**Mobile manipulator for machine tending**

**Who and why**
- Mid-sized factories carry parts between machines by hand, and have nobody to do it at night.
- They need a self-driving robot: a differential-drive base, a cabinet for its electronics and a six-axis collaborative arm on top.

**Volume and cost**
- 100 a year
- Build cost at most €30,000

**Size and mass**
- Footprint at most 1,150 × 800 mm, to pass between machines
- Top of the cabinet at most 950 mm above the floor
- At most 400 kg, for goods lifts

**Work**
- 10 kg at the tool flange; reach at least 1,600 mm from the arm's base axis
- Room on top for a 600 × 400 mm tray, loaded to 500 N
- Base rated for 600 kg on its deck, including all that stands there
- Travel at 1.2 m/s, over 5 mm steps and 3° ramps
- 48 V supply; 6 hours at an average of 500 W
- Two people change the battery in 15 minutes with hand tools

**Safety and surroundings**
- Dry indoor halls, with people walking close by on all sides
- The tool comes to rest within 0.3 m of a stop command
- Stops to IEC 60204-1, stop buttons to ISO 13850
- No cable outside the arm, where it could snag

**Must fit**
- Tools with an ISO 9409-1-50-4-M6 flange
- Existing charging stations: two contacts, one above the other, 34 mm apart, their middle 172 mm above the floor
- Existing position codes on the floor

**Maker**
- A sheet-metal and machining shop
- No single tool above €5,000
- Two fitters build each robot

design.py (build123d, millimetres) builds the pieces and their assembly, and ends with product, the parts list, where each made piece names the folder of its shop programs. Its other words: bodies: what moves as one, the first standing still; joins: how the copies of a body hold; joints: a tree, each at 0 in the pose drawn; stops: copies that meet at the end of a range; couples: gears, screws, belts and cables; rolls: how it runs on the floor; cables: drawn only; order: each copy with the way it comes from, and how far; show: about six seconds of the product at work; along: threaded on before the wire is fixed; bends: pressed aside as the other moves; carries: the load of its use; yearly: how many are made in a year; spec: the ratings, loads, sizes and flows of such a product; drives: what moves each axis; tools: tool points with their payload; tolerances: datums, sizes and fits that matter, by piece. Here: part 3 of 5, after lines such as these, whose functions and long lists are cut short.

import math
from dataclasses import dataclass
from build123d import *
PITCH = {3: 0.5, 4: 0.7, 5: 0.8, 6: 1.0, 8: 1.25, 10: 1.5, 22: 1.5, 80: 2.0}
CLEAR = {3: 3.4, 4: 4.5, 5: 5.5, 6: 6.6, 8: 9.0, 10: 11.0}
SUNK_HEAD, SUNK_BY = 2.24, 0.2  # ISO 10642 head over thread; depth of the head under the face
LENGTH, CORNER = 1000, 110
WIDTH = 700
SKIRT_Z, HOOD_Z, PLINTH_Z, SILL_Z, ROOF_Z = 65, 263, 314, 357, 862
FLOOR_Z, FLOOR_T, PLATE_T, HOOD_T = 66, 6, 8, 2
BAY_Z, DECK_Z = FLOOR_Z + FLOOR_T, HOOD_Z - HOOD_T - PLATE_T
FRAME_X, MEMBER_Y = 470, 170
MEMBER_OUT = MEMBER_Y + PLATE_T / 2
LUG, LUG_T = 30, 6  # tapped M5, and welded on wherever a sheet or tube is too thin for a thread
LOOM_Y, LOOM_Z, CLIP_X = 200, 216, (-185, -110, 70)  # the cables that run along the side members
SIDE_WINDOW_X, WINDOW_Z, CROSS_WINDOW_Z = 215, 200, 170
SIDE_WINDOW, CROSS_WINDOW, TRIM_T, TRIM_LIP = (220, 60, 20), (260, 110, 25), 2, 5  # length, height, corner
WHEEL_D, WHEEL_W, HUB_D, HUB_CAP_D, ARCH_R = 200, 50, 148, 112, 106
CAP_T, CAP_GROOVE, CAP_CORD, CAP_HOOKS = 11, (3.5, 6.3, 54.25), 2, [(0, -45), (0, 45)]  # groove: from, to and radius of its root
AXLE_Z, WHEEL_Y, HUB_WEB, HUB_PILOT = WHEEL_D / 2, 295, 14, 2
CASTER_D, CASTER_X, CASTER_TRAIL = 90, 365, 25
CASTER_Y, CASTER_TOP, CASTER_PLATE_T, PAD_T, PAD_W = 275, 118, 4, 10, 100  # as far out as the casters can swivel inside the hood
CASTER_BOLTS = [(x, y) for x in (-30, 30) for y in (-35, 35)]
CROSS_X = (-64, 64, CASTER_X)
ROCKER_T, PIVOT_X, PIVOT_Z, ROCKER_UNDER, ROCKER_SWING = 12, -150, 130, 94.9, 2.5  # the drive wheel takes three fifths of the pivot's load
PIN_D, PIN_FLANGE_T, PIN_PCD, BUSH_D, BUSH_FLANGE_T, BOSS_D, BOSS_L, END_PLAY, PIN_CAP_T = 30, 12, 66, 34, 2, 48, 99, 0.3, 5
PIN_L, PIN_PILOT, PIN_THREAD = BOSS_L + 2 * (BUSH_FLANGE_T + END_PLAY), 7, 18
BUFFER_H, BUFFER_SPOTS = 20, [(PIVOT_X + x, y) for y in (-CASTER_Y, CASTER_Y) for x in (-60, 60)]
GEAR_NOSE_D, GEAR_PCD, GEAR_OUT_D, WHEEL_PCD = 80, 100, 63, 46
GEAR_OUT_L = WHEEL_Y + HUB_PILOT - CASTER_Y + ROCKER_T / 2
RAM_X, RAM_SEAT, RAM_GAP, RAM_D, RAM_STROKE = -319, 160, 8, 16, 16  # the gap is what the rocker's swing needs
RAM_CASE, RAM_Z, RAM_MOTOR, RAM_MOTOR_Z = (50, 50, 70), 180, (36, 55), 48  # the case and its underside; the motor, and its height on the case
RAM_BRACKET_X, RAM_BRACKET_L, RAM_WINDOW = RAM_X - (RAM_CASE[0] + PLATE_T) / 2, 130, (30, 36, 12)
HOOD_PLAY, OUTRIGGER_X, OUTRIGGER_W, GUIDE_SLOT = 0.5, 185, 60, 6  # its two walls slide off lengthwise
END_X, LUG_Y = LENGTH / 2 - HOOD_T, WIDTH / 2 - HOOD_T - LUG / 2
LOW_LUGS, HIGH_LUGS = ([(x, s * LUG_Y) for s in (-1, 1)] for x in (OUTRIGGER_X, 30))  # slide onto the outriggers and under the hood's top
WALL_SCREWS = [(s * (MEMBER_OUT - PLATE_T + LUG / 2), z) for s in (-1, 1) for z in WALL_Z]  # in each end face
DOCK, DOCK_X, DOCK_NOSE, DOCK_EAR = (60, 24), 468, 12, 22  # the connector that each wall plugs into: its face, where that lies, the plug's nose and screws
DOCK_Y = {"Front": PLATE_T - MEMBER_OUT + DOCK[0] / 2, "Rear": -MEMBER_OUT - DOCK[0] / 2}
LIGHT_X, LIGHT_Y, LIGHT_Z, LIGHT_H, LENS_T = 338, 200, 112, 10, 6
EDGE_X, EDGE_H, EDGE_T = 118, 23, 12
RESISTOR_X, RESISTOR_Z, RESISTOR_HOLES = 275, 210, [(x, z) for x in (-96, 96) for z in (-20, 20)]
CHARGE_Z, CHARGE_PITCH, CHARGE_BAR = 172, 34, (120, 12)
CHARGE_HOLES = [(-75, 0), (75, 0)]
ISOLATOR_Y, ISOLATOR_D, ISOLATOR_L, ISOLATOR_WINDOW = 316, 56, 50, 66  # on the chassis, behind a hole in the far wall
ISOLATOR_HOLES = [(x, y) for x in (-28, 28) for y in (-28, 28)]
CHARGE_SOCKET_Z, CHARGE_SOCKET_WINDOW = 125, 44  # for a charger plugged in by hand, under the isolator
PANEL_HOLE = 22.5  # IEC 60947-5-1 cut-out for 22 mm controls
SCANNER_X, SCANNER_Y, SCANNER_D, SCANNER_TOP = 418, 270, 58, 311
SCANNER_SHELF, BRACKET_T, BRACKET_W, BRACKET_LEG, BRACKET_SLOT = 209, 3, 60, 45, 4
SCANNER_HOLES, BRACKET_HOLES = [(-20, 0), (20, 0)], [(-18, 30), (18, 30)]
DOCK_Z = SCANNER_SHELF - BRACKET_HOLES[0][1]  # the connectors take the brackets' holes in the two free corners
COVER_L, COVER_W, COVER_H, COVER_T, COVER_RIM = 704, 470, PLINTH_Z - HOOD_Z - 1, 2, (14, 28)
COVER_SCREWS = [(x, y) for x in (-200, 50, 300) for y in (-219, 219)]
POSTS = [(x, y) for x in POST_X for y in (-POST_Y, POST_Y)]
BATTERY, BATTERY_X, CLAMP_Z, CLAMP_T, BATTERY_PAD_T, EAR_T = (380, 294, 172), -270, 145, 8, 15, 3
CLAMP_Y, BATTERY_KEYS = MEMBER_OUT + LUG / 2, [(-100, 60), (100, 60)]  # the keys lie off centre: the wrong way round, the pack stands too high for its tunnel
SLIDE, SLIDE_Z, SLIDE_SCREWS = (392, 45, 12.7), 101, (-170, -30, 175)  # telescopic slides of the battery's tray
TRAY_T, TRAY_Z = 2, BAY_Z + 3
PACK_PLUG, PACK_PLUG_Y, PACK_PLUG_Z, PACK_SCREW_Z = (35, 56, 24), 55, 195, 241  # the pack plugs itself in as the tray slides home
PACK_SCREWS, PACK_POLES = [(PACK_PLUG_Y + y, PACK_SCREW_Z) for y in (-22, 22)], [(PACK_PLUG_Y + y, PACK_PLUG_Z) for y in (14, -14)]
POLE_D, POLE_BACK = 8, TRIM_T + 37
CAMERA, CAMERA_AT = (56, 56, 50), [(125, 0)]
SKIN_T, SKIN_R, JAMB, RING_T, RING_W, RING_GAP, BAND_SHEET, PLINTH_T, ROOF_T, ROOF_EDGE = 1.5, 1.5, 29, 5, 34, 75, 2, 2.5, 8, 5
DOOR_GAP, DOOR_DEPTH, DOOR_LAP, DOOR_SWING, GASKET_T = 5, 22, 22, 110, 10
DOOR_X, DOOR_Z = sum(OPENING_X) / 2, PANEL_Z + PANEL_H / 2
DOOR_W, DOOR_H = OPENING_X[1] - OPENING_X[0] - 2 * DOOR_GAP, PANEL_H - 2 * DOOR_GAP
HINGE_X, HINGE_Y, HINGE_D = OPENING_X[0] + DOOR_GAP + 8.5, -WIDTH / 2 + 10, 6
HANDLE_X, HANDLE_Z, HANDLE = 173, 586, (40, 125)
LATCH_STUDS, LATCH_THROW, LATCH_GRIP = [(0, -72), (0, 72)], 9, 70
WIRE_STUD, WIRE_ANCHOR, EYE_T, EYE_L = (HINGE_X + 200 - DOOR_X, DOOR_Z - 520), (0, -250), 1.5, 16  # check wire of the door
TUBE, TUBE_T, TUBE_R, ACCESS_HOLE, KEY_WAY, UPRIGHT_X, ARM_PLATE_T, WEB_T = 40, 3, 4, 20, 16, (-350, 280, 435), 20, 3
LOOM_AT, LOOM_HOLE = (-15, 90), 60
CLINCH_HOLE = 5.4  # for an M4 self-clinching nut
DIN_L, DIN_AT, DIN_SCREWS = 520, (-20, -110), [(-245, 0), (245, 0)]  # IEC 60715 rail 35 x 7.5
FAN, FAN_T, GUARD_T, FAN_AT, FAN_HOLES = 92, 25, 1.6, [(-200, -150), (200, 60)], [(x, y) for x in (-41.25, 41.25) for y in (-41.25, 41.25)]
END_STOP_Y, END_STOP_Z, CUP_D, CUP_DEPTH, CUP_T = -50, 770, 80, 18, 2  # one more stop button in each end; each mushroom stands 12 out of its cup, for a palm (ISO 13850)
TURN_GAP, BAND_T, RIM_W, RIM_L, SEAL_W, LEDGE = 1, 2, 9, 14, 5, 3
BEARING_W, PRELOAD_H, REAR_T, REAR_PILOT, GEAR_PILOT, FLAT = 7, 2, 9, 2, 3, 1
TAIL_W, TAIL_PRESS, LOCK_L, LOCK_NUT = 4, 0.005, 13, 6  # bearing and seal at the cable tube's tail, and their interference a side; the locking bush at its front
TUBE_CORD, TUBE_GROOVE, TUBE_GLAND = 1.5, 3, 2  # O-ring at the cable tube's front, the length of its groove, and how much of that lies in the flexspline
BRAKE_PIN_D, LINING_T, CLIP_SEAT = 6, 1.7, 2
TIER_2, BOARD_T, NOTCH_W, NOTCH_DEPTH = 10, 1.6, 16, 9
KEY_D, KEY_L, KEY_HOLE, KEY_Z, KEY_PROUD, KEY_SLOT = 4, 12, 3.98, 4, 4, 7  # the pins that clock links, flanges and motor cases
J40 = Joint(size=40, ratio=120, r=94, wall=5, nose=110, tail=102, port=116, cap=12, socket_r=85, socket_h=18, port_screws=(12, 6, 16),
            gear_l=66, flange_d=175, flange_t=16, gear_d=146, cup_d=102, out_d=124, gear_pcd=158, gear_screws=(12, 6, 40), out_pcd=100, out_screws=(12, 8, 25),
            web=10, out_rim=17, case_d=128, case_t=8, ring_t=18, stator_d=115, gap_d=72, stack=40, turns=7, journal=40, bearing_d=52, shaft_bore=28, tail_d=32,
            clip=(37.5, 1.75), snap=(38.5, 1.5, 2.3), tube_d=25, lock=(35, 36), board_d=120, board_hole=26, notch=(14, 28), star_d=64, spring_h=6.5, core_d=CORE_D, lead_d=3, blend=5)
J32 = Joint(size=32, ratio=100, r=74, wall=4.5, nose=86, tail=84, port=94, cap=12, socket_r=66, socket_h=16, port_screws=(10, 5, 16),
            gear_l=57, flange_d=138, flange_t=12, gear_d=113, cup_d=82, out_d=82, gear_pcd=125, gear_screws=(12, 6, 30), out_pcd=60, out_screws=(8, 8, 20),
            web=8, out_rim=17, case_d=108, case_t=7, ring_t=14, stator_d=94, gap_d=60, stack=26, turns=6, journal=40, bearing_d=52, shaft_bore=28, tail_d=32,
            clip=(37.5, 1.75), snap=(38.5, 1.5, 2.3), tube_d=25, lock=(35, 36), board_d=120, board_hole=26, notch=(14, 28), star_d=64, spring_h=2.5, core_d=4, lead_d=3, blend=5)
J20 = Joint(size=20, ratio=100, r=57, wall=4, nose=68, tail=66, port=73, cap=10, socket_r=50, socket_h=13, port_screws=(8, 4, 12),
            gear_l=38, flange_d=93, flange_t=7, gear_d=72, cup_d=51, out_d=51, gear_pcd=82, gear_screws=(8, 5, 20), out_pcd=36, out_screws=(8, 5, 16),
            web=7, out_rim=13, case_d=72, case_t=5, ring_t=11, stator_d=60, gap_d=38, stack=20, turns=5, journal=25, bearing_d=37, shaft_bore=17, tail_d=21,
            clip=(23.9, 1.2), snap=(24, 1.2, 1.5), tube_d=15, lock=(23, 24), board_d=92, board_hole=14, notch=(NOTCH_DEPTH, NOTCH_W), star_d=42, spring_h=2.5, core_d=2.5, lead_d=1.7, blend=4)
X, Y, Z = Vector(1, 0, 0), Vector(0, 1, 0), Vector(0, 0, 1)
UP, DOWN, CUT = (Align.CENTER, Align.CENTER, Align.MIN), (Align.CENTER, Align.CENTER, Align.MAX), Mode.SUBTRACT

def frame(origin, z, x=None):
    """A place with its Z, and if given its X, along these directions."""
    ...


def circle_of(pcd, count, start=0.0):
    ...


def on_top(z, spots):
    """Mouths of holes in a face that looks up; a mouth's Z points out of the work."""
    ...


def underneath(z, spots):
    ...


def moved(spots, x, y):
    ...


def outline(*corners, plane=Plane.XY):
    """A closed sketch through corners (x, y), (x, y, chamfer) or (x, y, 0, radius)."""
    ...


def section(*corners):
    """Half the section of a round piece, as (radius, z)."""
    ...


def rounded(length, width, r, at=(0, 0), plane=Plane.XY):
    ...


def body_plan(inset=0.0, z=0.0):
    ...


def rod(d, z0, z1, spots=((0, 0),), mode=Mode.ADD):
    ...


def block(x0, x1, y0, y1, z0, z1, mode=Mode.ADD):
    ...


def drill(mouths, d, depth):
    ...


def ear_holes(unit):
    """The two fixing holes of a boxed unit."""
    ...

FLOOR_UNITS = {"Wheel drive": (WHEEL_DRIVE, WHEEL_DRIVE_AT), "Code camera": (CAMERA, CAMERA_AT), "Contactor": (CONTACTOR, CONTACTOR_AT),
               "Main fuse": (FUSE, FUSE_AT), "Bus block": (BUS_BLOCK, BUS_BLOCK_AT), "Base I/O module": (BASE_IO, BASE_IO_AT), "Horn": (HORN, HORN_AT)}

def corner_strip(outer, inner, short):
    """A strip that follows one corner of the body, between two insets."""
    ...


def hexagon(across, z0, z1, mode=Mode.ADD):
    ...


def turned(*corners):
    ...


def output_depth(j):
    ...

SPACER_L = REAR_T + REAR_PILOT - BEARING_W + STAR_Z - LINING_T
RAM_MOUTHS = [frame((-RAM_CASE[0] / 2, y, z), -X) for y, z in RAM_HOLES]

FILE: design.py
def make_battery():
    """Its shrouded plug looks forward. The rear handle draws out the tray, and two people lift the pack by the bars in its top."""
    (length, width, high), end = BATTERY, BATTERY[0] / 2
    with BuildPart() as pack:
        extrude(rounded(length, width, 10), high)
        extrude(rounded(*PACK_PLUG[1:], 4, (PACK_PLUG_Y, PACK_PLUG_Z - TRAY_Z - TRAY_T), Plane.YZ.offset(end)), PACK_PLUG[0])
        drill([frame((end + PACK_PLUG[0], y, z - TRAY_Z - TRAY_T), X) for y, z in PACK_POLES], POLE_D, 16)
        block(-end - 30, -end, -65, 65, 125, 137)
        block(-end - 22, -end, -55, 55, 125, 137, CUT)
        for s in (-1, 1):
            block(s * (end - 85), s * (end - 15), -60, 60, high - 35, high, CUT)
            block(s * (end - 56), s * (end - 44), -60, 60, high - 10, high)
        for at in BATTERY_KEYS:
            extrude(rounded(LUG + 2, LUG + 2, 2, at), LUG_T + 1, mode=CUT)
    return pack.part


def make_battery_socket():
    """Lies on the cross member at z = 0, with Y as the height; its contacts float, and meet the pack's plug through the window."""
    _, wide, high = PACK_PLUG
    at = (PACK_PLUG_Y, PACK_PLUG_Z)
    with BuildPart() as socket:
        extrude(rounded(wide + 12, high + 12, 6, at, Plane.XY.offset(TRIM_T + 1)), POLE_BACK - TRIM_T - 1)
        block(PACK_PLUG_Y - 30, PACK_PLUG_Y + 30, PACK_PLUG_Z + high / 2 + 2, PACK_SCREW_Z + 8, TRIM_T + 1, 12)
        block(PACK_PLUG_Y - 30, PACK_PLUG_Y + 30, PACK_SCREW_Z - 8, PACK_SCREW_Z + 8, 0, 12)
        extrude(rounded(wide + 1, high + 1, 4.5, at), BATTERY_X + BATTERY[0] / 2 + PACK_PLUG[0] - CROSS_X[0] - PLATE_T / 2 + 1, mode=CUT)
        drill(underneath(0, PACK_SCREWS), 6, 12)
        drill(on_top(POLE_BACK, PACK_POLES), POLE_D, POLE_BACK)
    return socket.part


SLIDE_HOLES = [(x, 0) for x in SLIDE_SCREWS]


def make_slide_rail():
    """The outer member lies with three bosses on the side member at z = 0; the middle one and the balls are not drawn."""
    length, high, t = SLIDE
    with BuildPart() as rail:
        block(-length / 2, length / 2, -high / 2, high / 2, 1.5, t - 1.5)
        rod(20, 0, 1.5, SLIDE_HOLES)
        block(-length / 2, length / 2 - 4, 3.9 - high / 2, high / 2 - 3.9, 5, t - 3.5, CUT)
        block(-length / 2, length / 2, 7 - high / 2, high / 2 - 7, 5, t, CUT)
        drill(underneath(0, SLIDE_HOLES), 5, 5)
    return rail.part


def make_slide_runner():
    length, high, t = SLIDE
    with BuildPart() as runner:
        block(-length / 2, length / 2 - 4, 4 - high / 2, high / 2 - 4, 5.1, t - 3.6)
        block(-length / 2, length / 2 - 4, 8 - high / 2, high / 2 - 8, 5.1, t)
        drill(on_top(t, SLIDE_HOLES), 5, t)
    return runner.part


def make_hood_socket():
    """Lies on the side member at z = 0 and looks along +X; its contacts float."""
    wide, high = DOCK
    face = DOCK_X - SCANNER_X
    with BuildPart() as socket:
        block(-28, face, -high / 2, high / 2, 0, BRACKET_T)
        block(face - 24, face, -high / 2, high / 2, 0, wide)
        block(face - DOCK_NOSE - 2, face, 2 - high / 2, high / 2 - 2, 4, wide - 4, CUT)
        drill(on_top(BRACKET_T, [(x, 0) for x, _ in BRACKET_HOLES]), CLEAR[6], BRACKET_T)
    return socket.part


def make_hood_plug():
    """Lies on the wall's inner face at z = 0."""
    wide, high = DOCK
    reach = END_X - DOCK_X - 1
    with BuildPart() as plug:
        extrude(rounded(16, 2 * DOCK_EAR + 12, 3), 8)
        extrude(rounded(wide, high, 2), reach)
        extrude(rounded(wide - 10, high - 6, 2), reach + DOCK_NOSE)
        chamfer(plug.edges().group_by(Axis.Z)[-1], 1.5)
        drill(underneath(0, [(0, s * DOCK_EAR) for s in (-1, 1)]), 4, 8)
    return plug.part


def boxed(unit, holes, m, fins=0):
    """A unit in a box, on a base plate with ears."""
    length, width, high = unit
    with BuildPart() as box:
        extrude(rounded(length + 26, width if len(holes) > 2 else 20, 4), EAR_T)
        extrude(rounded(length, width, 4), high)
        for k in range(fins):
            y = (k - (fins - 1) / 2) * 8
            block(-length / 4, length / 4, y - 2, y + 2, high - 6, high, CUT)
        drill(on_top(EAR_T, holes), CLEAR[m], EAR_T)
    return box.part


def floor_unit(unit, fins=0):
    return boxed(unit, ear_holes(unit), 5, fins)


def make_code_camera():
    with BuildPart() as camera:
        add(floor_unit(CAMERA))
        rod(34, -5, 0)  # lens and ring light
    return camera.part


def make_scanner():
    """Stands on its bracket at z = 0."""
    neck, top, r = HOOD_Z - SCANNER_SHELF - 5, SCANNER_TOP - SCANNER_SHELF, SCANNER_D / 2
    with BuildPart() as scanner:
        extrude(rounded(60, 60, 6), neck)
        revolve(section((0, neck), (r, neck), (r, neck + 16), (r - 1, neck + 17), (r - 2, top, 0, 9), (0, top)), Axis.Z)
        drill(underneath(0, SCANNER_HOLES), 5, 10)
    return scanner.part


def make_led_strip():
    with BuildPart() as strip:
        corner_strip(LENS_T, LENS_T + 2, 3)
    return strip.part


def make_contact_edge():
    with BuildPart() as edge:
        extrude(body_plan(-EDGE_T), EDGE_H)
        fillet(edge.edges().filter_by(Axis.Z, reverse=True), 8)
        extrude(body_plan(), EDGE_H, mode=CUT)
        block(-LENGTH, EDGE_X, -WIDTH, WIDTH, 0, EDGE_H, CUT)
    return edge.part


def make_braking_resistor():
    with BuildPart() as resistor:
        extrude(rounded(210, 60, 3), 8)
        block(-85, 85, -30, 30, 8, 28)
        drill(on_top(8, RESISTOR_HOLES), 3, 8)
    return resistor.part


def make_charge_block():
    """Lies on the hood's inner face at z = 0 and looks out toward +Z."""
    with BuildPart() as insulator:
        extrude(rounded(170, 72, 6), -18)
        extrude(rounded(CHARGE_BAR[0] + 12, CHARGE_PITCH + CHARGE_BAR[1] + 12, 4), HOOD_T)
        drill(on_top(0, CHARGE_HOLES), 4, 10)
        for s in (-1, 1):
            extrude(rounded(*CHARGE_BAR, 3, (0, s * CHARGE_PITCH / 2), Plane.XY.offset(-4)), 10, mode=CUT)
    return insulator.part


def make_charge_bar():
    with BuildPart() as bar:
        extrude(rounded(*CHARGE_BAR, 3), 6, both=True)
        chamfer(bar.edges().group_by(Axis.Z)[-1], 2)
    return bar.part


def panel_control(*head):
    """A 22 mm panel unit: the panel's outer face is z = 0."""
    return turned((0, -45), (10.5, -45), (10.5, -14), (11, -14), (11, 0), *head)


def make_start_button():
    return panel_control((14, 0), (14, 2, 1), (11, 2), (10, 5, 0, 3), (0, 5.5))


def make_stop_button():
    return panel_control((15, 0), (15, 8), (10, 8), (10, 16), (20, 18), (20, 28, 0, 6), (0, 30))


def make_charging_socket():
    """Its cap is on."""
    return panel_control((16, 0), (16, 3), (14, 3), (14, 18), (15, 18), (15, 26, 1.5), (0, 26))


def make_antenna():
    return panel_control((24, 0), (22, 9, 0, 6), (0, 10))


def make_stop_cup():
    """The panel's outer face is z = 0."""
    r, floor = CUP_D / 2, -CUP_DEPTH - CUP_T
    return turned((PANEL_HOLE / 2, floor), (r - 1.5, floor, 2), (r - 1.5, -12), (r, -12), (r, 0), (r + 6, 0), (r + 5, 1.5), (r - 3, 1.5, 1), (r - 4, -CUP_DEPTH, 0, 3), (PANEL_HOLE / 2, -CUP_DEPTH))


def make_roof_plug():
    r = KEY_WAY / 2
    with BuildPart() as plug:
        revolve(section((0, 1), (r + 2, 1, 0.6), (r + 2, 0), (r + 0.2, 0), (r + 0.2, 1 - ROOF_T, 0.6), (r - 1.5, 1 - ROOF_T), (r - 1.5, -1), (0, -1)), Axis.Z)
    return plug.part


ISOLATOR_STUDS = [(-14, 0), (14, 0)]


def make_isolator():
    """Its flange lies on the plate at z = 0; the two M8 studs have their covers on."""
    with BuildPart() as switch:
        extrude(rounded(70, 70, 6), 6)
        rod(ISOLATOR_D, -ISOLATOR_L, 0)
        rod(18, -ISOLATOR_L - 20, -ISOLATOR_L, ISOLATOR_STUDS)
        rod(48, 6, 14)
        block(-24, 24, -6, 6, 14, 30)
        drill(on_top(6, ISOLATOR_HOLES), CLEAR[5], 6)
    return switch.part


def make_fan():
    with BuildPart() as fan:
        extrude(rounded(FAN, FAN, 5), FAN_T)
        with BuildSketch():
            Circle(44)
            Circle(17, mode=CUT)
            with PolarLocations(30, 7):
                Rectangle(34, 6, rotation=25, mode=CUT)
        extrude(amount=FAN_T, mode=CUT)
        drill(on_top(FAN_T, FAN_HOLES), 4, FAN_T)
    return fan.part


def make_fan_guard():
    with BuildPart() as guard:
        with BuildSketch():
            for r in range(44, 4, -8):
                Circle(r)
                Circle(r - GUARD_T, mode=CUT)
            with PolarLocations(33, 4, 45):
                Rectangle(44, 2 * GUARD_T)
            with Locations(*FAN_HOLES):
                Circle(4.5)
        extrude(amount=GUARD_T)
        drill(on_top(GUARD_T, FAN_HOLES), CLEAR[4], GUARD_T)
    return guard.part


def make_cable_clip():
    """Its foot is stuck on at z = 0; the cables run along X."""
    high = LOOM_Y - MEMBER_OUT
    with BuildPart() as clip:
        extrude(rounded(20, 20, 2), 2)
        block(-3, 3, -3, 3, 2, high)
        with Locations(frame((0, 0, high), X)):
            Cylinder(10.5, 6)
            Cylinder(9, 6, mode=CUT)
    return clip.part


def make_wire_eye():
    with BuildPart() as eye:
        rod(12, 0, EYE_T)
        block(0, EYE_L, -2.5, 2.5, 0, EYE_T)
        block(8, EYE_L, -2.5, 2.5, 0, 4)
        rod(5.3, 0, EYE_T, mode=CUT)
    return eye.part


def make_clinch_nut():
    return turned((2, -0.9), (CLINCH_HOLE / 2, -0.9), (CLINCH_HOLE / 2, 0), (3.95, 0), (3.95, 2), (2, 2))


def o_ring(bore, cord):
    with BuildPart() as seal:
        Torus((bore + cord) / 2, cord / 2)
    return seal.part


def make_grommet():
    r = LOOM_HOLE / 2
    return turned((r - 4, -2), (r + 3, -2), (r + 3, 0), (r, 0), (r, PLINTH_T), (r + 3, PLINTH_T), (r + 3, PLINTH_T + 2), (r - 4, PLINTH_T + 2))


def edge_grommet(window, t=PLATE_T):
    """A U-section strip round a window where cables pass."""
    length, height, r = window
    grown = lambda by: rounded(length + 2 * by, height + 2 * by, r + by)
    with BuildPart() as strip:
        extrude(grown(TRIM_LIP), t / 2 + TRIM_T, both=True)
        extrude(grown(2 * TRIM_LIP), t / 2, both=True, mode=CUT)
        extrude(grown(0), t / 2, both=True)
        extrude(grown(-TRIM_T), t / 2 + TRIM_T, both=True, mode=CUT)
    return strip.part


BOLT_Z, BOLT_X = JAMB + SKIN_T + 0.3, DOOR_X + DOOR_W / 2 - DOOR_LAP - HANDLE_X
LATCH_CUP, GRIP_X = 20, LATCH_THROW + 4.5 - HANDLE[0] / 2


def make_latch():
    """The door's outer face is z = 0; the cup for the fingers shows through the door, and the bolt's grip stands in it."""
    with BuildPart() as latch:
        extrude(rounded(*HANDLE, 3, plane=Plane.XY.offset(-1)), BOLT_Z + 12)
        extrude(rounded(48, 160, 6, plane=Plane.XY.offset(SKIN_T)), 3)
        block(0, BOLT_X - 8, -12, 12, BOLT_Z - 4, BOLT_Z + 11)
        extrude(rounded(HANDLE[0] - 8, HANDLE[1] - 8, 3, plane=Plane.XY.offset(-1)), LATCH_CUP + 1, mode=CUT)
        block(GRIP_X - LATCH_THROW, BOLT_X, -8.1, 8.1, BOLT_Z - 0.1, BOLT_Z + 8.1, CUT)
        block(GRIP_X - LATCH_THROW, GRIP_X + 4, -10.1, 10.1, 0, BOLT_Z + 8.1, CUT)
        drill(on_top(SKIN_T + 3, LATCH_STUDS), CLEAR[4], 3)
    return latch.part


def make_latch_bolt():
    """The fingers slide its grip toward the hinge, and pull the door open by the grip's lip."""
    tip = BOLT_X + LATCH_THROW - 3
    with BuildPart() as bolt:
        extrude(outline((GRIP_X, BOLT_Z), (tip, BOLT_Z), (tip, BOLT_Z + 1), (tip - 8, BOLT_Z + 8), (GRIP_X, BOLT_Z + 8), plane=Plane.XZ), 8, both=True)
        block(GRIP_X, GRIP_X + 4, -10, 10, 0, BOLT_Z + 8)
        block(GRIP_X, GRIP_X + 4, -LATCH_GRIP / 2, LATCH_GRIP / 2, 0, LATCH_CUP - 0.5)
        block(GRIP_X, GRIP_X + 7, -LATCH_GRIP / 2, LATCH_GRIP / 2, 0, 2.5)
    return bolt.part


def make_door_pivot():
    """A shoulder screw: its shoulder stands on the ring at z = 0."""
    with BuildPart() as screw:
        revolve(section((0, -RING_T), (2.5, -RING_T), (2.5, 0), (HINGE_D / 2, 0), (HINGE_D / 2, 7), (5, 7), (5, 11.5, 0.4), (0, 11.5)), Axis.Z)
        hexagon(3, 8.5, 11.5, CUT)
    return screw.part


def make_din_rail():
    with BuildPart() as rail:
        half = [(13.5, 0), (13.5, 6.5), (17.5, 6.5), (17.5, 7.5), (12.5, 7.5), (12.5, 1)]
        extrude(outline(*half, *[(-y, z) for y, z in reversed(half)], plane=Plane.YZ), DIN_L / 2, both=True)
        drill(on_top(1, DIN_SCREWS), CLEAR[4], 1)
    return rail.part


def din_module(width, depth):
    """A 90 high unit with its clip round the rail's lips."""
    half = [(17, 4.5), (45, 4.5), (45, depth - 22), (24, depth - 22), (24, depth)]
    clip = [(-17, 6.5), (-17.5, 6.5), (-17.5, 7.5), (17.5, 7.5), (17.5, 6.5), (17, 6.5)]
    with BuildPart() as module:
        extrude(outline(*half, *[(-y, z) for y, z in reversed(half)], *clip, plane=Plane.YZ), width / 2, both=True)
    return module.part


# ---------------------------------------------------------------- parts list

S235, DC01, ALU, CAST = "mild steel S235", "steel DC01", "aluminium 6061-T6", "aluminium A356"
BEIGE, WHITE, BLACK, GREY = "#d2cab6 paint", "#ececea paint", "#38373b paint", "#55585c paint"
JOINTS = (J40, J32, J20)
KIT = {J40: "Large", J32: "Large", J20: "Small"}  # sizes 40 and 32 share bearings, brake, encoders and board


def made(name, material, finish):
    return {name: {"folder": name.lower().replace(" ", "_"), "material": material, "finish": finish}}


def bought(name, text, finish, material, grams, threads=()):
    return {name: {"bought": text, "finish": finish, "material": material, "grams": grams, **({"threads": list(threads)} if threads else {})}}


def thread(m, spots, z0, z1, male=False):
    return [{"male": male, "d": m, "pitch": PITCH[m], "from": [x, y, z0], "to": [x, y, z1]} for x, y in spots]


pieces = {}
for names, material, finish in (
    (("Floor plate", "Side member", "Cross member", "Deck", "Fixed pad", "Caster gusset", "Lock bracket"), S235, BLACK),
    (("Rocker", "Rocker pad", "Rocker boss"), S235, GREY),
    (("Pin cap", "Battery clamp"), S235, "zinc steel"),
    (("Scanner bracket",), DC01, "zinc steel"),
    (("Rocker pin",), "alloy steel 42CrMo4", "steel"),
    (("Wheel hub", "Hub cap"), ALU, "#77757a paint"),
    (("Tyre",), "rubber NR", "#2c2d2a plastic"),
    (("Battery pad", "Door gasket"), "foam", "black foam"),
    (("Front hood wall", "Rear hood wall", "Hood top"), DC01, WHITE),
    (("Light lens",), "acrylic", "#4a45d0 plastic"),
    (("Gap cover", "Plinth band"), DC01, BLACK),
    (("Post", "Plinth plate", "Bottom rail", "Top rail", "Cross tube", "Upright", "Column web", "Arm plate"), S235, BLACK),
    (("Shell ring",), S235, BEIGE),
    (("Front panel", "Rear panel", "Side panel", "Door frame", "Door"), DC01, BEIGE),
    (("Roof",), ALU, "#e6e4e0 paint"),
    (("Backplate", "Floor hatch"), "galvanised steel DX51D", "zinc steel"),
    (("Foot", "Shoulder fitting", "Elbow fitting", "Wrist fitting", "Upper arm tube", "Forearm tube"), ALU, BEIGE),
    (("Elbow", "Housing 40", "Housing 32", "Housing 20"), CAST, BEIGE),
    (["Tool flange", "Heat post", "Long heat post"] + [f"{n} {j.size}" for n in ("Motor case", "Rear plate", "Output flange") for j in JOINTS], ALU, "aluminium"),
    ([f"Rotor shaft {j.size}" for j in JOINTS], "alloy steel 42CrMo4", "steel"),
    ([f"Cable tube {j.size}" for j in JOINTS], "stainless steel 304", "stainless steel"),
    (("Large brake star", "Small brake star"), "wear steel 450 HB", "blackened steel"),
    (("Cap 40",), "PA12", "#c0453c paint"),
    (("Cap 32", "Cap 20"), "PA12", BEIGE),
    ([f"Band {j.size}" for j in JOINTS], "rubber EPDM", "#c9c1ad plastic"),
    (("Large drive board", "Small drive board", "Tool board"), "FR4", "green plastic"),
    (("Battery tray",), DC01, GREY),
    (("Isolator plate",), S235, BLACK),
    (("Large bearing retainer", "Small bearing retainer"), DC01, "blackened steel"),
):
    for name in names:
        pieces |= made(name, material, finish)
for name, finish in (("Chassis lug", BLACK), ("Hood lug", WHITE), ("Frame lug", BLACK), ("Battery key", GREY)):
    pieces[name] = made("Lug", S235, finish)["Lug"]

# Brake springs: the joint size that each fits, its strip, waves and layers, its free height, and its force as fitted.
# The star slips at 2 x 0.3 x that force x the linings' mean radius:
#   Shoulder  6.6 N m, 790 at J2 against the 440 of arm and payload; at 80 N/mm, the stack may lose 2.6 before that is gone
#   Base      0.77 N m, 92 at J1 against the 80 of its ramp; at 9 N/mm, the stack may lose 0.8 before that is gone
#   Elbow     3.1 N m, 310 at J3 against 170;  Wrist  0.7 N m, 70 at J4 to J6 against 23
# J1 and J2 would take each other's spring, so their modules are marked. No other mix fits: the elbow's lies loose in a size 40, and with the shoulder's or the base's a size 32 does not close.
BRAKE_SPRINGS = {"Base": (J40, 0.4, 4, 7, 12.8, 55), "Shoulder": (J40, 0.75, 4, 5, 12.3, 470), "Elbow": (J32, 0.7, 3, 1, 4.6, 220), "Wrist": (J20, 0.5, 3, 1, 3.9, 85)}


def springy(name, text, grams):
    return {name: bought(name, text, "stainless steel", "stainless spring steel 301", grams)[name] | {"flexible": True}}


for use, (j, t, waves, layers, free, newtons) in BRAKE_SPRINGS.items():
    kind = f"crest-to-crest wave spring, {layers} turns of {waves} waves," if layers > 1 else "wave spring washer"
    pieces |= springy(f"{use} brake spring", f"{kind} {j.journal + 0.6:g} x {j.lining_d - 1} x {t}, {free} free, {newtons} N at {j.spring_h}", round(layers * t * (1.5 if j is J20 else 6.5), 1))
for j, motor, motor_grams, gear_grams, kind in ((J40, "1300 W 5.5 N m", (1450, 420), (2500, 2100, 500), "hat type, with crossed roller output bearing 133 for 850 N m of tilt"),
                                                (J32, "800 W 2.8 N m", (640, 170), (1250, 690, 260), "with crossed roller output bearing"),
                                                (J20, "220 W 0.8 N m", (230, 70), (370, 200, 70), "with crossed roller output bearing")):
    pieces |= bought(f"Cable grip {j.size}", f"slit three-hole cable grommet for a {j.board_hole} mm hole", "black rubber", "rubber EPDM", j.size / 20)
    gear = f"strain wave reducer size {j.size}, {j.ratio}:1, hollow shaft, {kind}"
    motor = f"frameless torque motor {j.stator_d} x {j.stack}, 48 V {motor}"
    pieces |= bought(f"Circular spline {j.size}", gear, "steel", "steel", gear_grams[0])
    pieces |= bought(f"Flexspline {j.size}", gear, "steel", "steel", gear_grams[1],
                     thread(j.out_screws[1], circle_of(j.out_pcd, j.out_screws[0]), j.gear_l, j.gear_l - output_depth(j)))
    pieces |= bought(f"Wave generator {j.size}", gear, "steel", "steel", gear_grams[2])
    pieces |= bought(f"Stator {j.size}", motor, "copper", "steel", motor_grams[0]) | bought(f"Rotor {j.size}", motor, "blackened steel", "steel", motor_grams[1])
    pieces |= bought(f"Shaft seal {j.size}", f"rotary lip seal {2 * j.socket_r} x {2 * j.seal_r} x {SEAL_W}", "black rubber", "rubber NBR", j.size // 2)

for kit, j, number, tail, grams in (("Large", J40, 6808, 6705, 33), ("Small", J20, 6805, 6702, 22)):
    bearing, encoder = f"ball bearing {number}-2RS, {j.journal} x {j.bearing_d} x {BEARING_W}", f"dual absolute magnetic encoder {j.code_d} mm, 19 bit, 3.3 V"
    pieces |= bought(f"{kit} bearing inner ring", bearing, "steel", "steel", grams // 3) | bought(f"{kit} bearing outer ring", bearing, "steel", "steel", grams - grams // 3)
    pieces |= springy(f"{kit} preload washer", f"wave spring washer for bearing {number}, 0.4 thick, 3.5 free, {j.bearing_d} N at {PRELOAD_H}", 1)
    bearing = f"ball bearing {tail}-2RS, {j.tube_d} x {j.tail_d} x {TAIL_W}"
    pieces |= bought(f"{kit} tail inner ring", bearing, "steel", "steel", grams // 11) | bought(f"{kit} tail outer ring", bearing, "steel", "steel", grams // 8)
    pieces |= bought(f"{kit} tail seal", f"rotary lip seal {j.tube_d} x {j.tail_d} x {TAIL_W}", "black rubber", "rubber FKM", 1)
    pieces[f"{kit} tube seal"] = {"bought": f"ORING {j.groove_d}x{TUBE_CORD}"}
    pieces |= bought(f"{kit} locking bush", f"self-centring keyless locking bush {j.tube_d} x {j.lock[0]} with one nut", "stainless steel", "stainless steel 304", 2 * grams)
    pieces |= bought(f"{kit} brake spacer", f"ground spacer ring {j.journal} x {j.journal + 3.8:g} x {SPACER_L:g}", "steel", "steel", grams // 4)
    pieces |= bought(f"{kit} brake lining", f"steel-backed dry friction disc {j.journal} x {j.lining_d} x {LINING_T}, friction 0.3 at least, with a flat in its bore", "#6b5a44 paint", "steel", grams // 4)
    pieces |= bought(f"{kit} circlip", f"circlip DIN 471, {j.journal} x {j.clip[1]}", "blackened steel", "spring steel", grams // 6)
    pieces |= bought(f"{kit} snap ring", f"snap ring for shafts SW {j.journal}, {j.snap[1]} thick", "blackened steel", "spring steel", round(j.snap[1] * j.snap[2] * j.journal / 40, 1))
    pieces[f"{kit} circlip"]["flexible"] = pieces[f"{kit} snap ring"]["flexible"] = True
    pieces |= bought(f"{kit} lead bush", f"snap-in cable bush for a {j.lead_hole} mm hole", "black plastic", "PA6", 0.2)
    pieces |= bought(f"{kit} motor encoder ring", f"motor code ring for {encoder}", "blackened steel", "steel", grams // 2)
    pieces |= bought(f"{kit} output encoder ring", f"output code ring for {encoder}", "blackened steel", "steel", grams // 2)
    pieces |= bought(f"{kit} encoder reader", f"read head for {encoder}", "blue plastic", "FR4", grams // 3)
for kind, text, finish, grams in (("XT90", "2 poles, 45 A, 90 A peak", "yellow", 8), ("XT30", "2 poles, 15 A, 30 A peak", "yellow", 1),
                                  ("MR60", "3 poles, 30 A, 60 A peak", "yellow", 5), ("MR30", "3 poles, 15 A, 30 A peak", "yellow", 1.5),
                                  *[(f"PH{n}", f"{n} poles, 2 A", "white", 0.3) for n in (2, 4, 7, 8)]):
    pieces |= bought(f"{kind} socket", f"keyed board socket {kind}, {text}", f"{finish} plastic", "PA6 V0", grams)
    pieces |= bought(f"{kind} plug", f"keyed plug {kind} with angled hood, {text}", f"{finish} plastic", "PA6 V0", grams)

solenoid = f"pin brake solenoid 24 V 2 W with return spring, hardened {BRAKE_PIN_D} mm pin and guide sleeve, 500 N side load"
gearmotor = "servo gearmotor 48 V 750 W, 45 N m at the output of its planetary gearbox 20:1, with safety encoder and 24 V brake"
ram = f"linear actuator 24 V 8 W, stroke {RAM_STROKE}, 200 N at 20 mm/s, self-locking to 4000 N, with current stop and two-channel end signals"
caster, latch, contacts = "swivel caster 90 mm, polyurethane, 300 kg", "flush slam latch with finger slide and return spring", "charging contact plate, 2 poles, 60 V 50 A"
slide, dock = "three-member telescopic slide 392 long, 450 travel, with end stops and release lever, 60 kg a pair", "floating drawer connector, 4 poles 60 V 40 A and 12 signal poles"
inlet = "floating blind-mate battery socket, 2 poles 60 V 150 A and 4 signal poles"
panel_thread = thread(22, [(0, 0)], 0, -14, True)
for row in (
    ("Brake solenoid", solenoid, "zinc steel", "steel", 16), ("Brake pin", solenoid, "steel", "steel", 5),
    *[(f"Standoff {n}", f"hexagon standoff M3 x {n}, male-female", "brass", "brass", 2, thread(3, [(0, 0)], 0, -6, True) + thread(3, [(0, 0)], n, n - 7)) for n in (J40.tier_1, J32.tier_1, TIER_2)],
    ("Tool socket", "M8 panel socket, 8 poles, 30 V 1.5 A, with leads", "nickel", "brass", 3, [{**thread(8, [(0, 0)], 0, -7, True)[0], "pitch": 1}]),
    ("Gearmotor", gearmotor, "black paint", "steel", 5600, thread(6, circle_of(GEAR_PCD, 6), 0, -12)),
    ("Gearmotor output", gearmotor, "steel", "steel", 700, thread(8, circle_of(WHEEL_PCD, 6), GEAR_OUT_L, GEAR_OUT_L - 16)),
    ("Caster plate", caster, "zinc steel", "steel", 420), ("Caster fork", caster, "#c8323a paint", "steel", 480), ("Caster wheel", caster, "#c8323a plastic", "TPU", 450),
    ("Rocker bush", "flanged bronze bush 30 x 34 x 24", "bronze", "phosphor bronze", 45),
    ("Buffer", "rubber buffer 25 x 20 with M6 stud", "black rubber", "rubber NR", 18, thread(6, [(0, 0)], 0, -FLOOR_T, True)),
    ("Rocker lock", ram, "#30343a paint", "aluminium", 750, [{"male": False, "d": 6, "pitch": PITCH[6], "from": [*m.position], "to": [*(m.position + 10 * X)]} for m in RAM_MOUTHS]),
    ("Lock ram", ram, "stainless steel", "stainless steel 304", 90),
    ("Static strap", "antistatic drag strap", "black rubber", "rubber", 15),
    ("Battery", "LiFePO4 battery 51.2 V 72 Ah with BMS protection and thermistor, woken by a charger, and a touch-proof blind-mate plug", "#2b4f8f paint", "steel", 33000),
    ("Battery socket", inlet, "black plastic", "PA6-GF30 V0", 130, thread(6, PACK_SCREWS, 0, 12)), ("Battery contact", inlet, "brass", "brass", 15),
    ("Slide rail", slide, "zinc steel", "steel", 600, thread(5, SLIDE_HOLES, 0, 5)), ("Slide runner", slide, "zinc steel", "steel", 250, thread(5, SLIDE_HOLES, SLIDE[2], 5.1)),
    ("Hood socket", f"socket of a {dock}", "black plastic", "PA6-GF30 V0", 70),
    ("Hood plug", f"plug of a {dock}", "black plastic", "PA6-GF30 V0", 70, thread(4, [(0, s * DOCK_EAR) for s in (-1, 1)], 0, 8)),
    ("Wheel drive", "servo drive 48 V 25 A, 60 A peak, CAN, STO, with encoder output, brake output, brake release input and braking chopper", "#30343a paint", "aluminium", 600),
    ("Code camera", "floor code camera 24 V 4 W with ring light", "#2a5db0 plastic", "aluminium", 200),
    ("Contactor", "safety contactor 60 V 100 A, coil 24 V", "black plastic", "PA6-GF30 V0", 350),
    ("Main fuse", "fuse 100 A 80 V in holder", "black plastic", "PA6-GF30 V0", 110),
    ("Bus block", "distribution block 60 V 125 A with a fuse in each way and a precharge relay, coil 24 V", "#9aa0a6 plastic", "PA6-GF30 V0", 260),
    ("Base I/O module", "I/O module 24 V, 16 channels, with CAN and Ethernet ports", "#9aa0a6 plastic", "PA6-GF30 V0", 140),
    ("Horn", "sounder 24 V 2 W", "black plastic", "PBT-GF30", 80),
    ("Laser scanner", "safety laser scanner 270 degrees, 24 V 4 W, 5 m protective field, 8 field sets with switching inputs, two OSSD outputs and Ethernet", "#202124 plastic", "aluminium", 280, thread(5, SCANNER_HOLES, 0, 10)),
    ("LED strip", "flexible LED strip, blue, 24 V 3 W", "white plastic", "PVC", 6),
    ("Contact edge", "safety contact edge, self-adhesive, 8k2", "#3a3a3a plastic", "rubber EPDM", 330),
    ("Braking resistor", "braking resistor 3 ohm 300 W, aluminium case", "aluminium", "aluminium", 650, thread(3, RESISTOR_HOLES, 0, 8)),
    ("Charge block", contacts, "white plastic", "PA6-GF30 V0", 280, thread(4, CHARGE_HOLES, 0, -10)), ("Charge bar", contacts, "brass", "brass", 60),
    ("Start button", "push button 22 mm, 24 V", "#a9a391 plastic", "PC", 35, panel_thread),
    ("Emergency stop button", "emergency stop button 22 mm, two channels", "red plastic", "PC", 60, panel_thread),
    ("Antenna", "Wi-Fi puck antenna, panel mount", "black plastic", "ASA", 70, panel_thread),
    ("Stop cup", "recessed bezel for a 22 mm stop button, M80 x 2", "#e8c21a plastic", "PC", 35, thread(CUP_D, [(0, 0)], 0, -12, True)),
    ("Cup nut", "ring nut M80 x 2", "black plastic", "PA6-GF30", 14, thread(CUP_D, [(0, 0)], 0, 8)),
    ("Brake release switch", "key switch 22 mm, 24 V 3 A, two contacts", "black plastic", "PC", 50, panel_thread),
    ("Isolator", "battery isolator switch 60 V 125 A, flange mounted, with covered M8 studs", "red plastic", "PA6-GF30 V0", 300),
    ("Charging socket", "touch-proof charging socket 22 mm, 2 poles 60 V 20 A and pilot, with cap", "black plastic", "PA6-GF30 V0", 50, panel_thread),
    ("Roof plug", "blanking plug for a 16 mm hole", "#e6e4e0 plastic", "rubber EPDM", 1),
    ("Panel nut", "panel nut M22 x 1.5", "black plastic", "PA6-GF30", 4, thread(22, [(0, 0)], 0, 6)),
    ("Fan", "filter fan 92 mm 24 V 3 W", "black plastic", "PBT-GF30", 110, thread(4, FAN_HOLES, 0, FAN_T)),
    ("Fan guard", "wire finger guard for a 92 mm fan", "chrome", "steel", 20),
    ("Heat pad", "self-adhesive thermal gap pad 16 x 2, 3 W/mK", "#7fa8c9 plastic", "silicone", 1),
    ("Cable clip", "self-adhesive stand-off cable clip 18 mm", "black plastic", "PA6", 2),
    ("Wire eye", "swaged eye for 2 mm wire rope", "stainless steel", "stainless steel 304", 3),
    ("Grommet", "rubber grommet for a 60 mm hole", "black rubber", "rubber EPDM", 12),
    ("Side window grommet", "rubber edge grommet strip for 8 mm plate, 530 long", "black rubber", "rubber EPDM", 28),
    ("Cross window grommet", "rubber edge grommet strip for 8 mm plate, 700 long", "black rubber", "rubber EPDM", 37),
    ("Bracket grommet", "rubber edge grommet strip for 8 mm plate, 110 long", "black rubber", "rubber EPDM", 6),
    ("Backplate grommet", "rubber edge grommet strip for 2 mm sheet, 830 long", "black rubber", "rubber EPDM", 30),
    ("Latch", latch, "#7a5c42 plastic", "PA6-GF30", 120), ("Latch bolt", latch, "#7a5c42 paint", "zinc", 70),
    ("Door pivot", "shoulder screw 6 x 7, M5", "stainless steel", "stainless steel 304", 5, thread(5, [(0, 0)], 0, -RING_T, True)),
    ("Door spacer", "nylon spacer 6.4 x 12 x 5", "black plastic", "PA6", 1),
    ("DIN rail", "mounting rail 35 x 7.5", "zinc steel", "steel", 170),
    ("Arm controller", "arm controller 48 V 45 A, 85 A peak, CAN, with safe stops 1 and 2, safely limited speed, safe torque off, braking resistor and a fused 24 V 2 A output", "#3c4046 paint", "aluminium", 1500),
    ("Computer", "fanless vehicle computer 24 V 35 W", "#3c4046 paint", "aluminium", 1600),
    ("Breaker", "circuit breaker 60 V 40 A, two poles, rail clip", "white plastic", "PA6 V0", 220),
    ("Converter", "DC converter 48 V to 24 V 240 W, rail clip", "aluminium", "aluminium", 600),
    ("Safety controller", "safety controller 24 V, two channels, 24 inputs with OSSD and 8k2 edge inputs, 2 encoder inputs for safe speed, 16 outputs, 4 of them delayed, rail clip", "#e8c21a plastic", "PC-ABS V0", 350),
    ("I/O module", "I/O module 24 V, rail clip", "#9aa0a6 plastic", "PC-ABS V0", 180),
    ("Router", "Wi-Fi router and Ethernet switch 24 V 6 W, rail clip", "#2a5db0 paint", "aluminium", 300),
    ("Buffer module", "DC UPS module 24 V 5 A, 30 Wh, with protection and thermistor, rail clip", "#9aa0a6 plastic", "PC-ABS V0", 600),
):
    pieces |= bought(*row)
pieces |= {"Dowel": {"bought": "ISO2338 8x32"}, "Key pin": {"bought": f"ISO2338 {KEY_D}x{KEY_L}"}, "Door stud": {"bought": "STUD M4x10"}, "Door nut": {"bought": "ISO4032 M4"},
           "Clinch nut": {"bought": "CLINCH M4"}, "Hub cap ring": {"bought": f"ORING {2 * CAP_GROOVE[2]}x{CAP_CORD}"}}

# ---------------------------------------------------------------- where each copy stands, in the order of assembly

places, bodies, joins, joints, stops, couples, drives = {}, {"chassis": []}, [], [], [], [], []
STANDARD = {"Cap screw": "ISO4762", "Sunk screw": "ISO10642", "Button screw": "ISO7380"}


def xyz(v):
    return [round(c, 4) + 0.0 for c in Vector(v)]


def axis_of(place, way=Z):
    return (place * Pos(way)).position - place.position


def join(how, copies, *others):
    joins.extend([a, b, how] for a in ([copies] if isinstance(copies, str) else copies) for b in others)


def hinge(name, on, moves, place, **more):
    joints.append({"name": name, "type": "hinge", "on": on, "moves": moves, "at": xyz(place.position), "axis": xyz(axis_of(place)), **more})


class Bench:
    """One group of the assembly. Places and ways are given in the group's own frame."""

    def __init__(self, name, body="chassis", base=Pos()):
        self.name, self.body, self.base, self.steps = name, body, base, []

    def copy(self, piece, place, body=None):
        places.setdefault(piece, []).append(self.base * place)
        name = f"{piece}-{len(places[piece])}"
        bodies.setdefault(body or self.body, []).append(name)
        return name

    def step(self, copies, way, travel, then=(), **more):
        """then: the further moves, on the way out, of a piece that is fitted deep inside."""
        if way:
            way = axis_of(self.base, way).normalized()
            more |= {"path": [xyz(way * travel), *map(xyz, then)]} if then else {"from": xyz(way), "travel": travel}
        self.steps.append({"put": copies, **more})
        return copies

    def put(self, piece, place=Pos(), way=None, travel=60, body=None, **more):
        """One copy, or a list of copies that come the same way."""
        if isinstance(place, list):
            return self.step([self.copy(piece, p, body) for p in place], way, travel, **more)
        return self.step([self.copy(piece, place, body)], way, travel, **more)[0]

    def unit(self, way, travel, *parts, then=()):
        """The parts of one bought unit, as (piece, place, body)."""
        return self.step([self.copy(*part) for part in parts], way, travel, then)

    def screw(self, kind, m, length, mouths, body=None, travel=None, then=(), locked=True):
        """locked: with a dry thread-locking patch."""
        piece = f"{kind} M{m}x{length}" + ", thread lock" * locked
        pieces[piece] = {"bought": f"{STANDARD[kind]} M{m}x{length}"}
        ways = {}
        for mouth in mouths:
            ways.setdefault(tuple(xyz(axis_of(mouth))), []).append(mouth * Pos(0, 0, -SUNK_BY if kind == "Sunk screw" else 0))
        return [copy for way, row in ways.items() for copy in self.put(piece, row, Vector(way), travel or length + 10, body, then=then)]

    def take(self, other, way=None, travel=100):
        self.steps.append({"group": other.name, "steps": other.steps})
        self.step(["@" + other.name], way, travel)

    def control(self, piece, place, t, way_out=()):
        self.put(piece, place, axis_of(place), 60)
        self.put("Panel nut", place * frame((0, 0, -t), -Z), -axis_of(place), 60, then=way_out)

    def stop_button(self, place, way_out=()):
        cup = Bench(f"stop button {len(places.get('Stop cup', ())) + 1}", base=self.base * place)
        cup.put("Stop cup")
        cup.control("Emergency stop button", Pos(0, 0, -CUP_DEPTH), CUP_T)
        self.take(cup, axis_of(place), 90)
        self.put("Cup nut", place * frame((0, 0, -SKIN_T), -Z), -axis_of(place), 350 if way_out else 80, then=way_out)

    def pin(self, mouth, proud, *through):
        join("press", self.put("Key pin", mouth * Pos(0, 0, proud - KEY_L), axis_of(mouth), KEY_L + 10), *through)


def each(place, mouths):
    return [place * m for m in mouths]


def along(y):
    """For plates that stand along the vehicle."""
    return frame((0, y, 0), -Y, X)


def fit_caster(bench, name, x, y):
    top, fork = Pos(x, y, CASTER_TOP), Pos(x, y, CASTER_TOP) * Rot(0, 0, 0 if x > 0 else 180)
    axle = frame((x + math.copysign(CASTER_TRAIL, x), y, CASTER_D / 2), Y)
    wheel = bench.unit(-Z, 40, ("Caster plate", top), ("Caster fork", fork, f"{name} fork"), ("Caster wheel", axle, f"{name} wheel"))[2]
    bench.screw("Cap screw", 8, 12, each(top, underneath(-CASTER_PLATE_T, CASTER_BOLTS)))
    hinge(f"{name} swivel", bench.body, f"{name} fork", top)
    hinge(f"{name} wheel", f"{name} fork", f"{name} wheel", axle)
    wheels.append([f"{name} wheel", wheel])


robot, wheels, SIDES = Bench("robot"), [], (("right", -1), ("left", 1))

# Chassis, MIG welded
weld = Bench("chassis weldment")
floor = weld.put("Floor plate", Pos(0, 0, FLOOR_Z))
sides = weld.put("Side member", [along(s * MEMBER_Y) for _, s in SIDES], Z)
crosses = weld.put("Cross member", [frame((x, 0, 0), X) for x in CROSS_X], Z, 200)
join("weld", sides + crosses, floor)
join("weld", crosses, *sides)
for side, (_, s) in zip(sides, SIDES):
    pad = weld.put("Fixed pad", frame((CASTER_X, s * CASTER_Y, CASTER_TOP), Z, s * X), s * Y)
    gusset = weld.put("Caster gusset", frame((CASTER_X, s * MEMBER_OUT, CASTER_TOP + PAD_T), s * X, s * Y), Z, 140)
    join("weld", [pad, gusset], side)
    join("weld", gusset, pad)
    join("weld", weld.put("Chassis lug", frame((-FRAME_X, s * CLAMP_Y, CLAMP_Z), X), s * Y, 30), side)
    for end in (1, -1):
        join("weld", weld.put("Chassis lug", [frame((end * (END_X - LUG_T), y, z), end * X) for y, z in WALL_SCREWS if s * y > 0], end * X, 30), side)
isolator_at = frame((OUTRIGGER_X, ISOLATOR_Y, WINDOW_Z), Y, -X)
join("weld", weld.put("Isolator plate", isolator_at * Pos(0, 0, -LUG_T), Z), floor)
deck = weld.put("Deck", Pos(0, 0, DECK_Z), Z)
join("weld", sides + weld.put("Post", on_top(DECK_Z + PLATE_T, POSTS), Z, 20), deck)
lock_brackets = [frame((RAM_BRACKET_X, s * MEMBER_OUT, 0), s * X, s * Y) for _, s in SIDES]
brackets = [weld.put("Lock bracket", at, axis_of(at, X), 80) for at in lock_brackets]
for bracket, side in zip(brackets, sides):
    join("weld", bracket, side, deck)
robot.take(weld)
for side, (_, s) in zip(sides, SIDES):
    join("snap", robot.put("Side window grommet", along(s * MEMBER_Y) * Pos(SIDE_WINDOW_X, WINDOW_Z), s * Y, 20), side)
    join("glue", robot.put("Cable clip", [frame((x, s * MEMBER_OUT, LOOM_Z), s * Y) for x in CLIP_X], s * Y, 30), side)
for bracket, at in zip(brackets, lock_brackets):
    join("snap", robot.put("Bracket grommet", at * Pos(LOOM_Y - MEMBER_OUT, LOOM_Z), X, 20), bracket)
for cross, x in zip(crosses, CROSS_X):
    join("snap", robot.put("Cross window grommet", frame((x, 0, CROSS_WINDOW_Z), X), X, 20), cross)
buffers = robot.put("Buffer", on_top(BAY_Z, BUFFER_SPOTS), Z, 30)
robot.put("Static strap", Pos(0, 0, FLOOR_Z), -Z, 30)
robot.screw("Cap screw", 5, 8, underneath(FLOOR_Z - 2, [(0, 0)]))
slides = [frame((BATTERY_X, s * (MEMBER_OUT - PLATE_T), SLIDE_Z), -s * Y, X) for _, s in SIDES]
robot.put("Slide rail", slides, -X, SLIDE[0] + 50)
robot.screw("Cap screw", 5, 12, [m for at in slides for m in each(at, underneath(-PLATE_T, SLIDE_HOLES))])
socket_at = frame((CROSS_X[0] + PLATE_T / 2, 0, 0), X)
inlet, *poles = robot.unit(X, 20, ("Battery socket", socket_at), *[("Battery contact", socket_at * at) for at in on_top(POLE_BACK, PACK_POLES)], then=[120 * Z])
join("press", poles, inlet)  # moulded in, as the socket is sold
robot.screw("Cap screw", 6, 16, each(socket_at, underneath(-PLATE_T, PACK_SCREWS)), travel=450)

# Rockers, wheels and casters
for k, (name, s) in enumerate(SIDES):
    lock, lock_at = f"{name} rocker lock", Pos(RAM_X, s * CASTER_Y, RAM_Z)
    actuator = robot.unit(s * Y, 70, ("Rocker lock", lock_at), ("Lock ram", lock_at, lock))
    robot.screw("Cap screw", 6, 16, [lock_at * mouth * Pos(0, 0, PLATE_T) for mouth in RAM_MOUTHS])
    pivot = frame((PIVOT_X, s * MEMBER_OUT, PIVOT_Z), s * Y)
    robot.put("Rocker pin", pivot, s * Y, 30)
    robot.screw("Cap screw", 8, 20, each(pivot, on_top(PIN_FLANGE_T, circle_of(PIN_PCD, 4, 45))))
    swing, wheel = Bench(f"{name} rocker unit", f"{name} rocker"), Bench(f"{name} wheel unit", f"{name} wheel")
    boss_at = pivot * Pos(0, 0, PIN_FLANGE_T + END_PLAY + BUSH_FLANGE_T)
    rocker = swing.put("Rocker", along(s * CASTER_Y))
    boss = swing.put("Rocker boss", boss_at, -s * Y, 80)
    join("weld", [boss, swing.put("Rocker pad", Pos(-CASTER_X, s * CASTER_Y, CASTER_TOP), -Z, 40)], rocker)
    join("press", [swing.put("Rocker bush", boss_at * Pos(0, 0, BOSS_L), s * Y, 30), swing.put("Rocker bush", boss_at * frame((0, 0, 0), -Z), -s * Y, 30)], boss)
    face, hub_at = frame((0, s * (CASTER_Y - ROCKER_T / 2), AXLE_Z), s * Y, -s * X), frame((0, s * WHEEL_Y, AXLE_Z), s * Y, -s * X)
    motor = swing.unit(-s * Y, 70, ("Gearmotor", face), ("Gearmotor output", face, wheel.body))
    swing.screw("Cap screw", 6, 20, each(face, on_top(ROCKER_T, circle_of(GEAR_PCD, 6))))
    hub = wheel.put("Wheel hub", hub_at)
    tyre = wheel.put("Tyre", hub_at, s * Y)
    join("overmould", tyre, hub)
    swing.take(wheel, s * Y, 30)
    swing.screw("Cap screw", 8, 25, each(hub_at, on_top(HUB_WEB, circle_of(WHEEL_PCD, 6))), wheel.body, 50)
    cover = Bench(f"{name} hub cap unit", wheel.body, hub_at * Pos(0, 0, WHEEL_W - 2 - CAP_T))
    disc = cover.put("Hub cap")
    join("press", cover.put("Hub cap ring", Pos(0, 0, sum(CAP_GROOVE[:2]) / 2), -Z, 15), disc, hub)  # squeezed by an eighth
    swing.take(cover, s * Y, 30)
    hinge(swing.body, "chassis", swing.body, frame(pivot.position, Y), range=[-ROCKER_SWING, ROCKER_SWING], holds_by="load")  # the floor sets it: up to 2.2 degrees at the foot of a 3 degree ramp
    stops += [{"joint": swing.body, "at": way * ROCKER_SWING, "between": [rocker, buffers[2 * k + (way > 0)]]} for way in (-1, 1)]
    joints.append({"name": lock, "type": "slide", "on": "chassis", "moves": lock, "at": xyz(lock_at.position), "axis": [0, 0, -1], "range": [0, RAM_GAP]})  # on a level floor
    stops += [{"joint": lock, "at": 0, "between": actuator}, {"joint": lock, "at": RAM_GAP, "between": [actuator[1], rocker]}]
    drives.append({"joint": lock, "by": actuator, "rated": 200, "peak": 300, "speed": 20})
    hinge(wheel.body, swing.body, wheel.body, frame(hub_at.position, Y))
    wheels.append([wheel.body, tyre])
    drives.append({"joint": wheel.body, "by": motor, "rated": 45, "peak": 120, "speed": 860, "brake": True})
    fit_caster(swing, f"rear {name} caster", -CASTER_X, s * CASTER_Y)
    robot.take(swing, s * Y, 250)
    robot.put("Pin cap", pivot * Pos(0, 0, PIN_FLANGE_T + PIN_L), s * Y, 30)
    robot.screw("Cap screw", 10, 20, each(pivot, on_top(PIN_FLANGE_T + PIN_L + PIN_CAP_T, [(0, 0)])))
    fit_caster(robot, f"front {name} caster", CASTER_X, s * CASTER_Y)

# Scanners in opposite corners, and the electrics of the base
for name, s in SIDES:
    scan = Bench(f"{name} scanner unit", base=Rot(0, 0, 90 - 90 * s) * Pos(SCANNER_X, MEMBER_OUT, SCANNER_SHELF))
    scan.put("Scanner bracket")
    scan.put("Laser scanner", Pos(0, SCANNER_Y - MEMBER_OUT, 0), Z, 30)
    scan.screw("Cap screw", 5, 10, underneath(-BRACKET_T, moved(SCANNER_HOLES, 0, SCANNER_Y - MEMBER_OUT)))
    robot.take(scan, s * Y)
    robot.screw("Cap screw", 6, 10, [scan.base * frame((x, BRACKET_T, -down), Y) for x, down in BRACKET_HOLES])
for name, (unit, spots) in FLOOR_UNITS.items():
    robot.put(name, on_top(BAY_Z, spots), Z, 220)
    robot.screw("Cap screw", 5, 8, [m for at in spots for m in on_top(BAY_Z + EAR_T, moved(ear_holes(unit), *at))], travel=220)
robot.put("Isolator", isolator_at, Y, 90)
robot.screw("Cap screw", 5, 12, each(isolator_at, on_top(6, ISOLATOR_HOLES)))
robot.control("Charging socket", frame((OUTRIGGER_X, ISOLATOR_Y, CHARGE_SOCKET_Z), Y), LUG_T, [70 * X, 150 * Y])
DOCKS = {"Front": frame((SCANNER_X, PLATE_T - MEMBER_OUT, DOCK_Z), Y, X), "Rear": frame((-SCANNER_X, MEMBER_OUT, DOCK_Z), Y, -X)}
for at in DOCKS.values():
    robot.put("Hood socket", at, axis_of(at, X), 110)
    robot.screw("Cap screw", 6, 10, each(at, on_top(BRACKET_T, [(x, 0) for x, _ in BRACKET_HOLES])), then=[axis_of(at) * 50, axis_of(at, X) * 120])

# The battery rides out to the slides' end stops, clear of the chassis, and is lifted from its tray there
drawer = Bench("battery drawer", base=Pos(BATTERY_X, 0, TRAY_Z))
pan = drawer.put("Battery tray")
join("weld", drawer.put("Battery key", on_top(TRAY_T, BATTERY_KEYS), Z), pan)
for at in each(drawer.base.inverse(), slides):
    drawer.put("Slide runner", at, -axis_of(at), 20)
    drawer.screw("Button screw", 5, 8, each(at, on_top(SLIDE[2] + TRAY_T, SLIDE_HOLES)))
drawer.put("Battery", Pos(0, 0, TRAY_T), Z)
robot.take(drawer, -X, 480)
clamp, clamp_at = Bench("battery clamp"), frame((-FRAME_X, 0, CLAMP_Z), -X, Z)
join("glue", clamp.put("Battery clamp", clamp_at), clamp.put("Battery pad", clamp_at * Pos(0, 0, -BATTERY_PAD_T), -Z, 30))
robot.take(clamp, -X, 40)
robot.screw("Cap screw", 5, 14, each(clamp_at, on_top(CLAMP_T, [(0, -CLAMP_Y), (0, CLAMP_Y)])))

# Hood: the top stays; each wall comes off by the four screws in its end face, and unplugs itself as it slides off
robot.put("Hood top", Pos(0, 0, HOOD_Z - HOOD_T), Z, 70)
robot.put("Gap cover", Pos(0, 0, HOOD_Z), Z)
robot.screw("Cap screw", 5, 12, on_top(HOOD_Z + COVER_T, COVER_SCREWS), travel=70)
halves = [Bench("front hood"), Bench("rear hood", base=Rot(0, 0, 180))]
for hood, end in zip(halves, DOCKS):
    wall = hood.put(f"{end} hood wall")
    join("weld", hood.put("Hood lug", on_top(BAY_Z, LOW_LUGS), -Z, 30) + hood.put("Hood lug", on_top(HOOD_Z - HOOD_T - LUG_T, HIGH_LUGS), Z, 30), wall)
    for _, s in SIDES:
        corner, out = frame((0, 0, LIGHT_Z), s * Z, X), Vector(1, s, 0)
        lens = hood.put("Light lens", corner, out, 30)
        join("glue", lens, wall, hood.put("LED strip", corner, -out, 30))
    join("glue", hood.put("Contact edge", Pos(0, 0, SKIRT_Z), X, 400), wall)
    hood.screw("Cap screw", 5, 12, on_top(BAY_Z + LUG_T, LOW_LUGS))  # their tips run in the outriggers' slots
    plug_at = frame((END_X, DOCK_Y[end], DOCK_Z), -X, Y)
    hood.put("Hood plug", plug_at, -X)
    hood.screw("Button screw", 4, 10, each(plug_at, underneath(-HOOD_T, [(0, s * DOCK_EAR) for s in (-1, 1)])))
hood = halves[0]
resistor_at, charge_at = frame((RESISTOR_X, HOOD_T - WIDTH / 2, RESISTOR_Z), Y), frame((LENGTH / 2 - HOOD_T, 0, CHARGE_Z), X)
hood.put("Braking resistor", resistor_at, Y)
hood.screw("Button screw", 3, 8, each(resistor_at, underneath(-HOOD_T, RESISTOR_HOLES)))
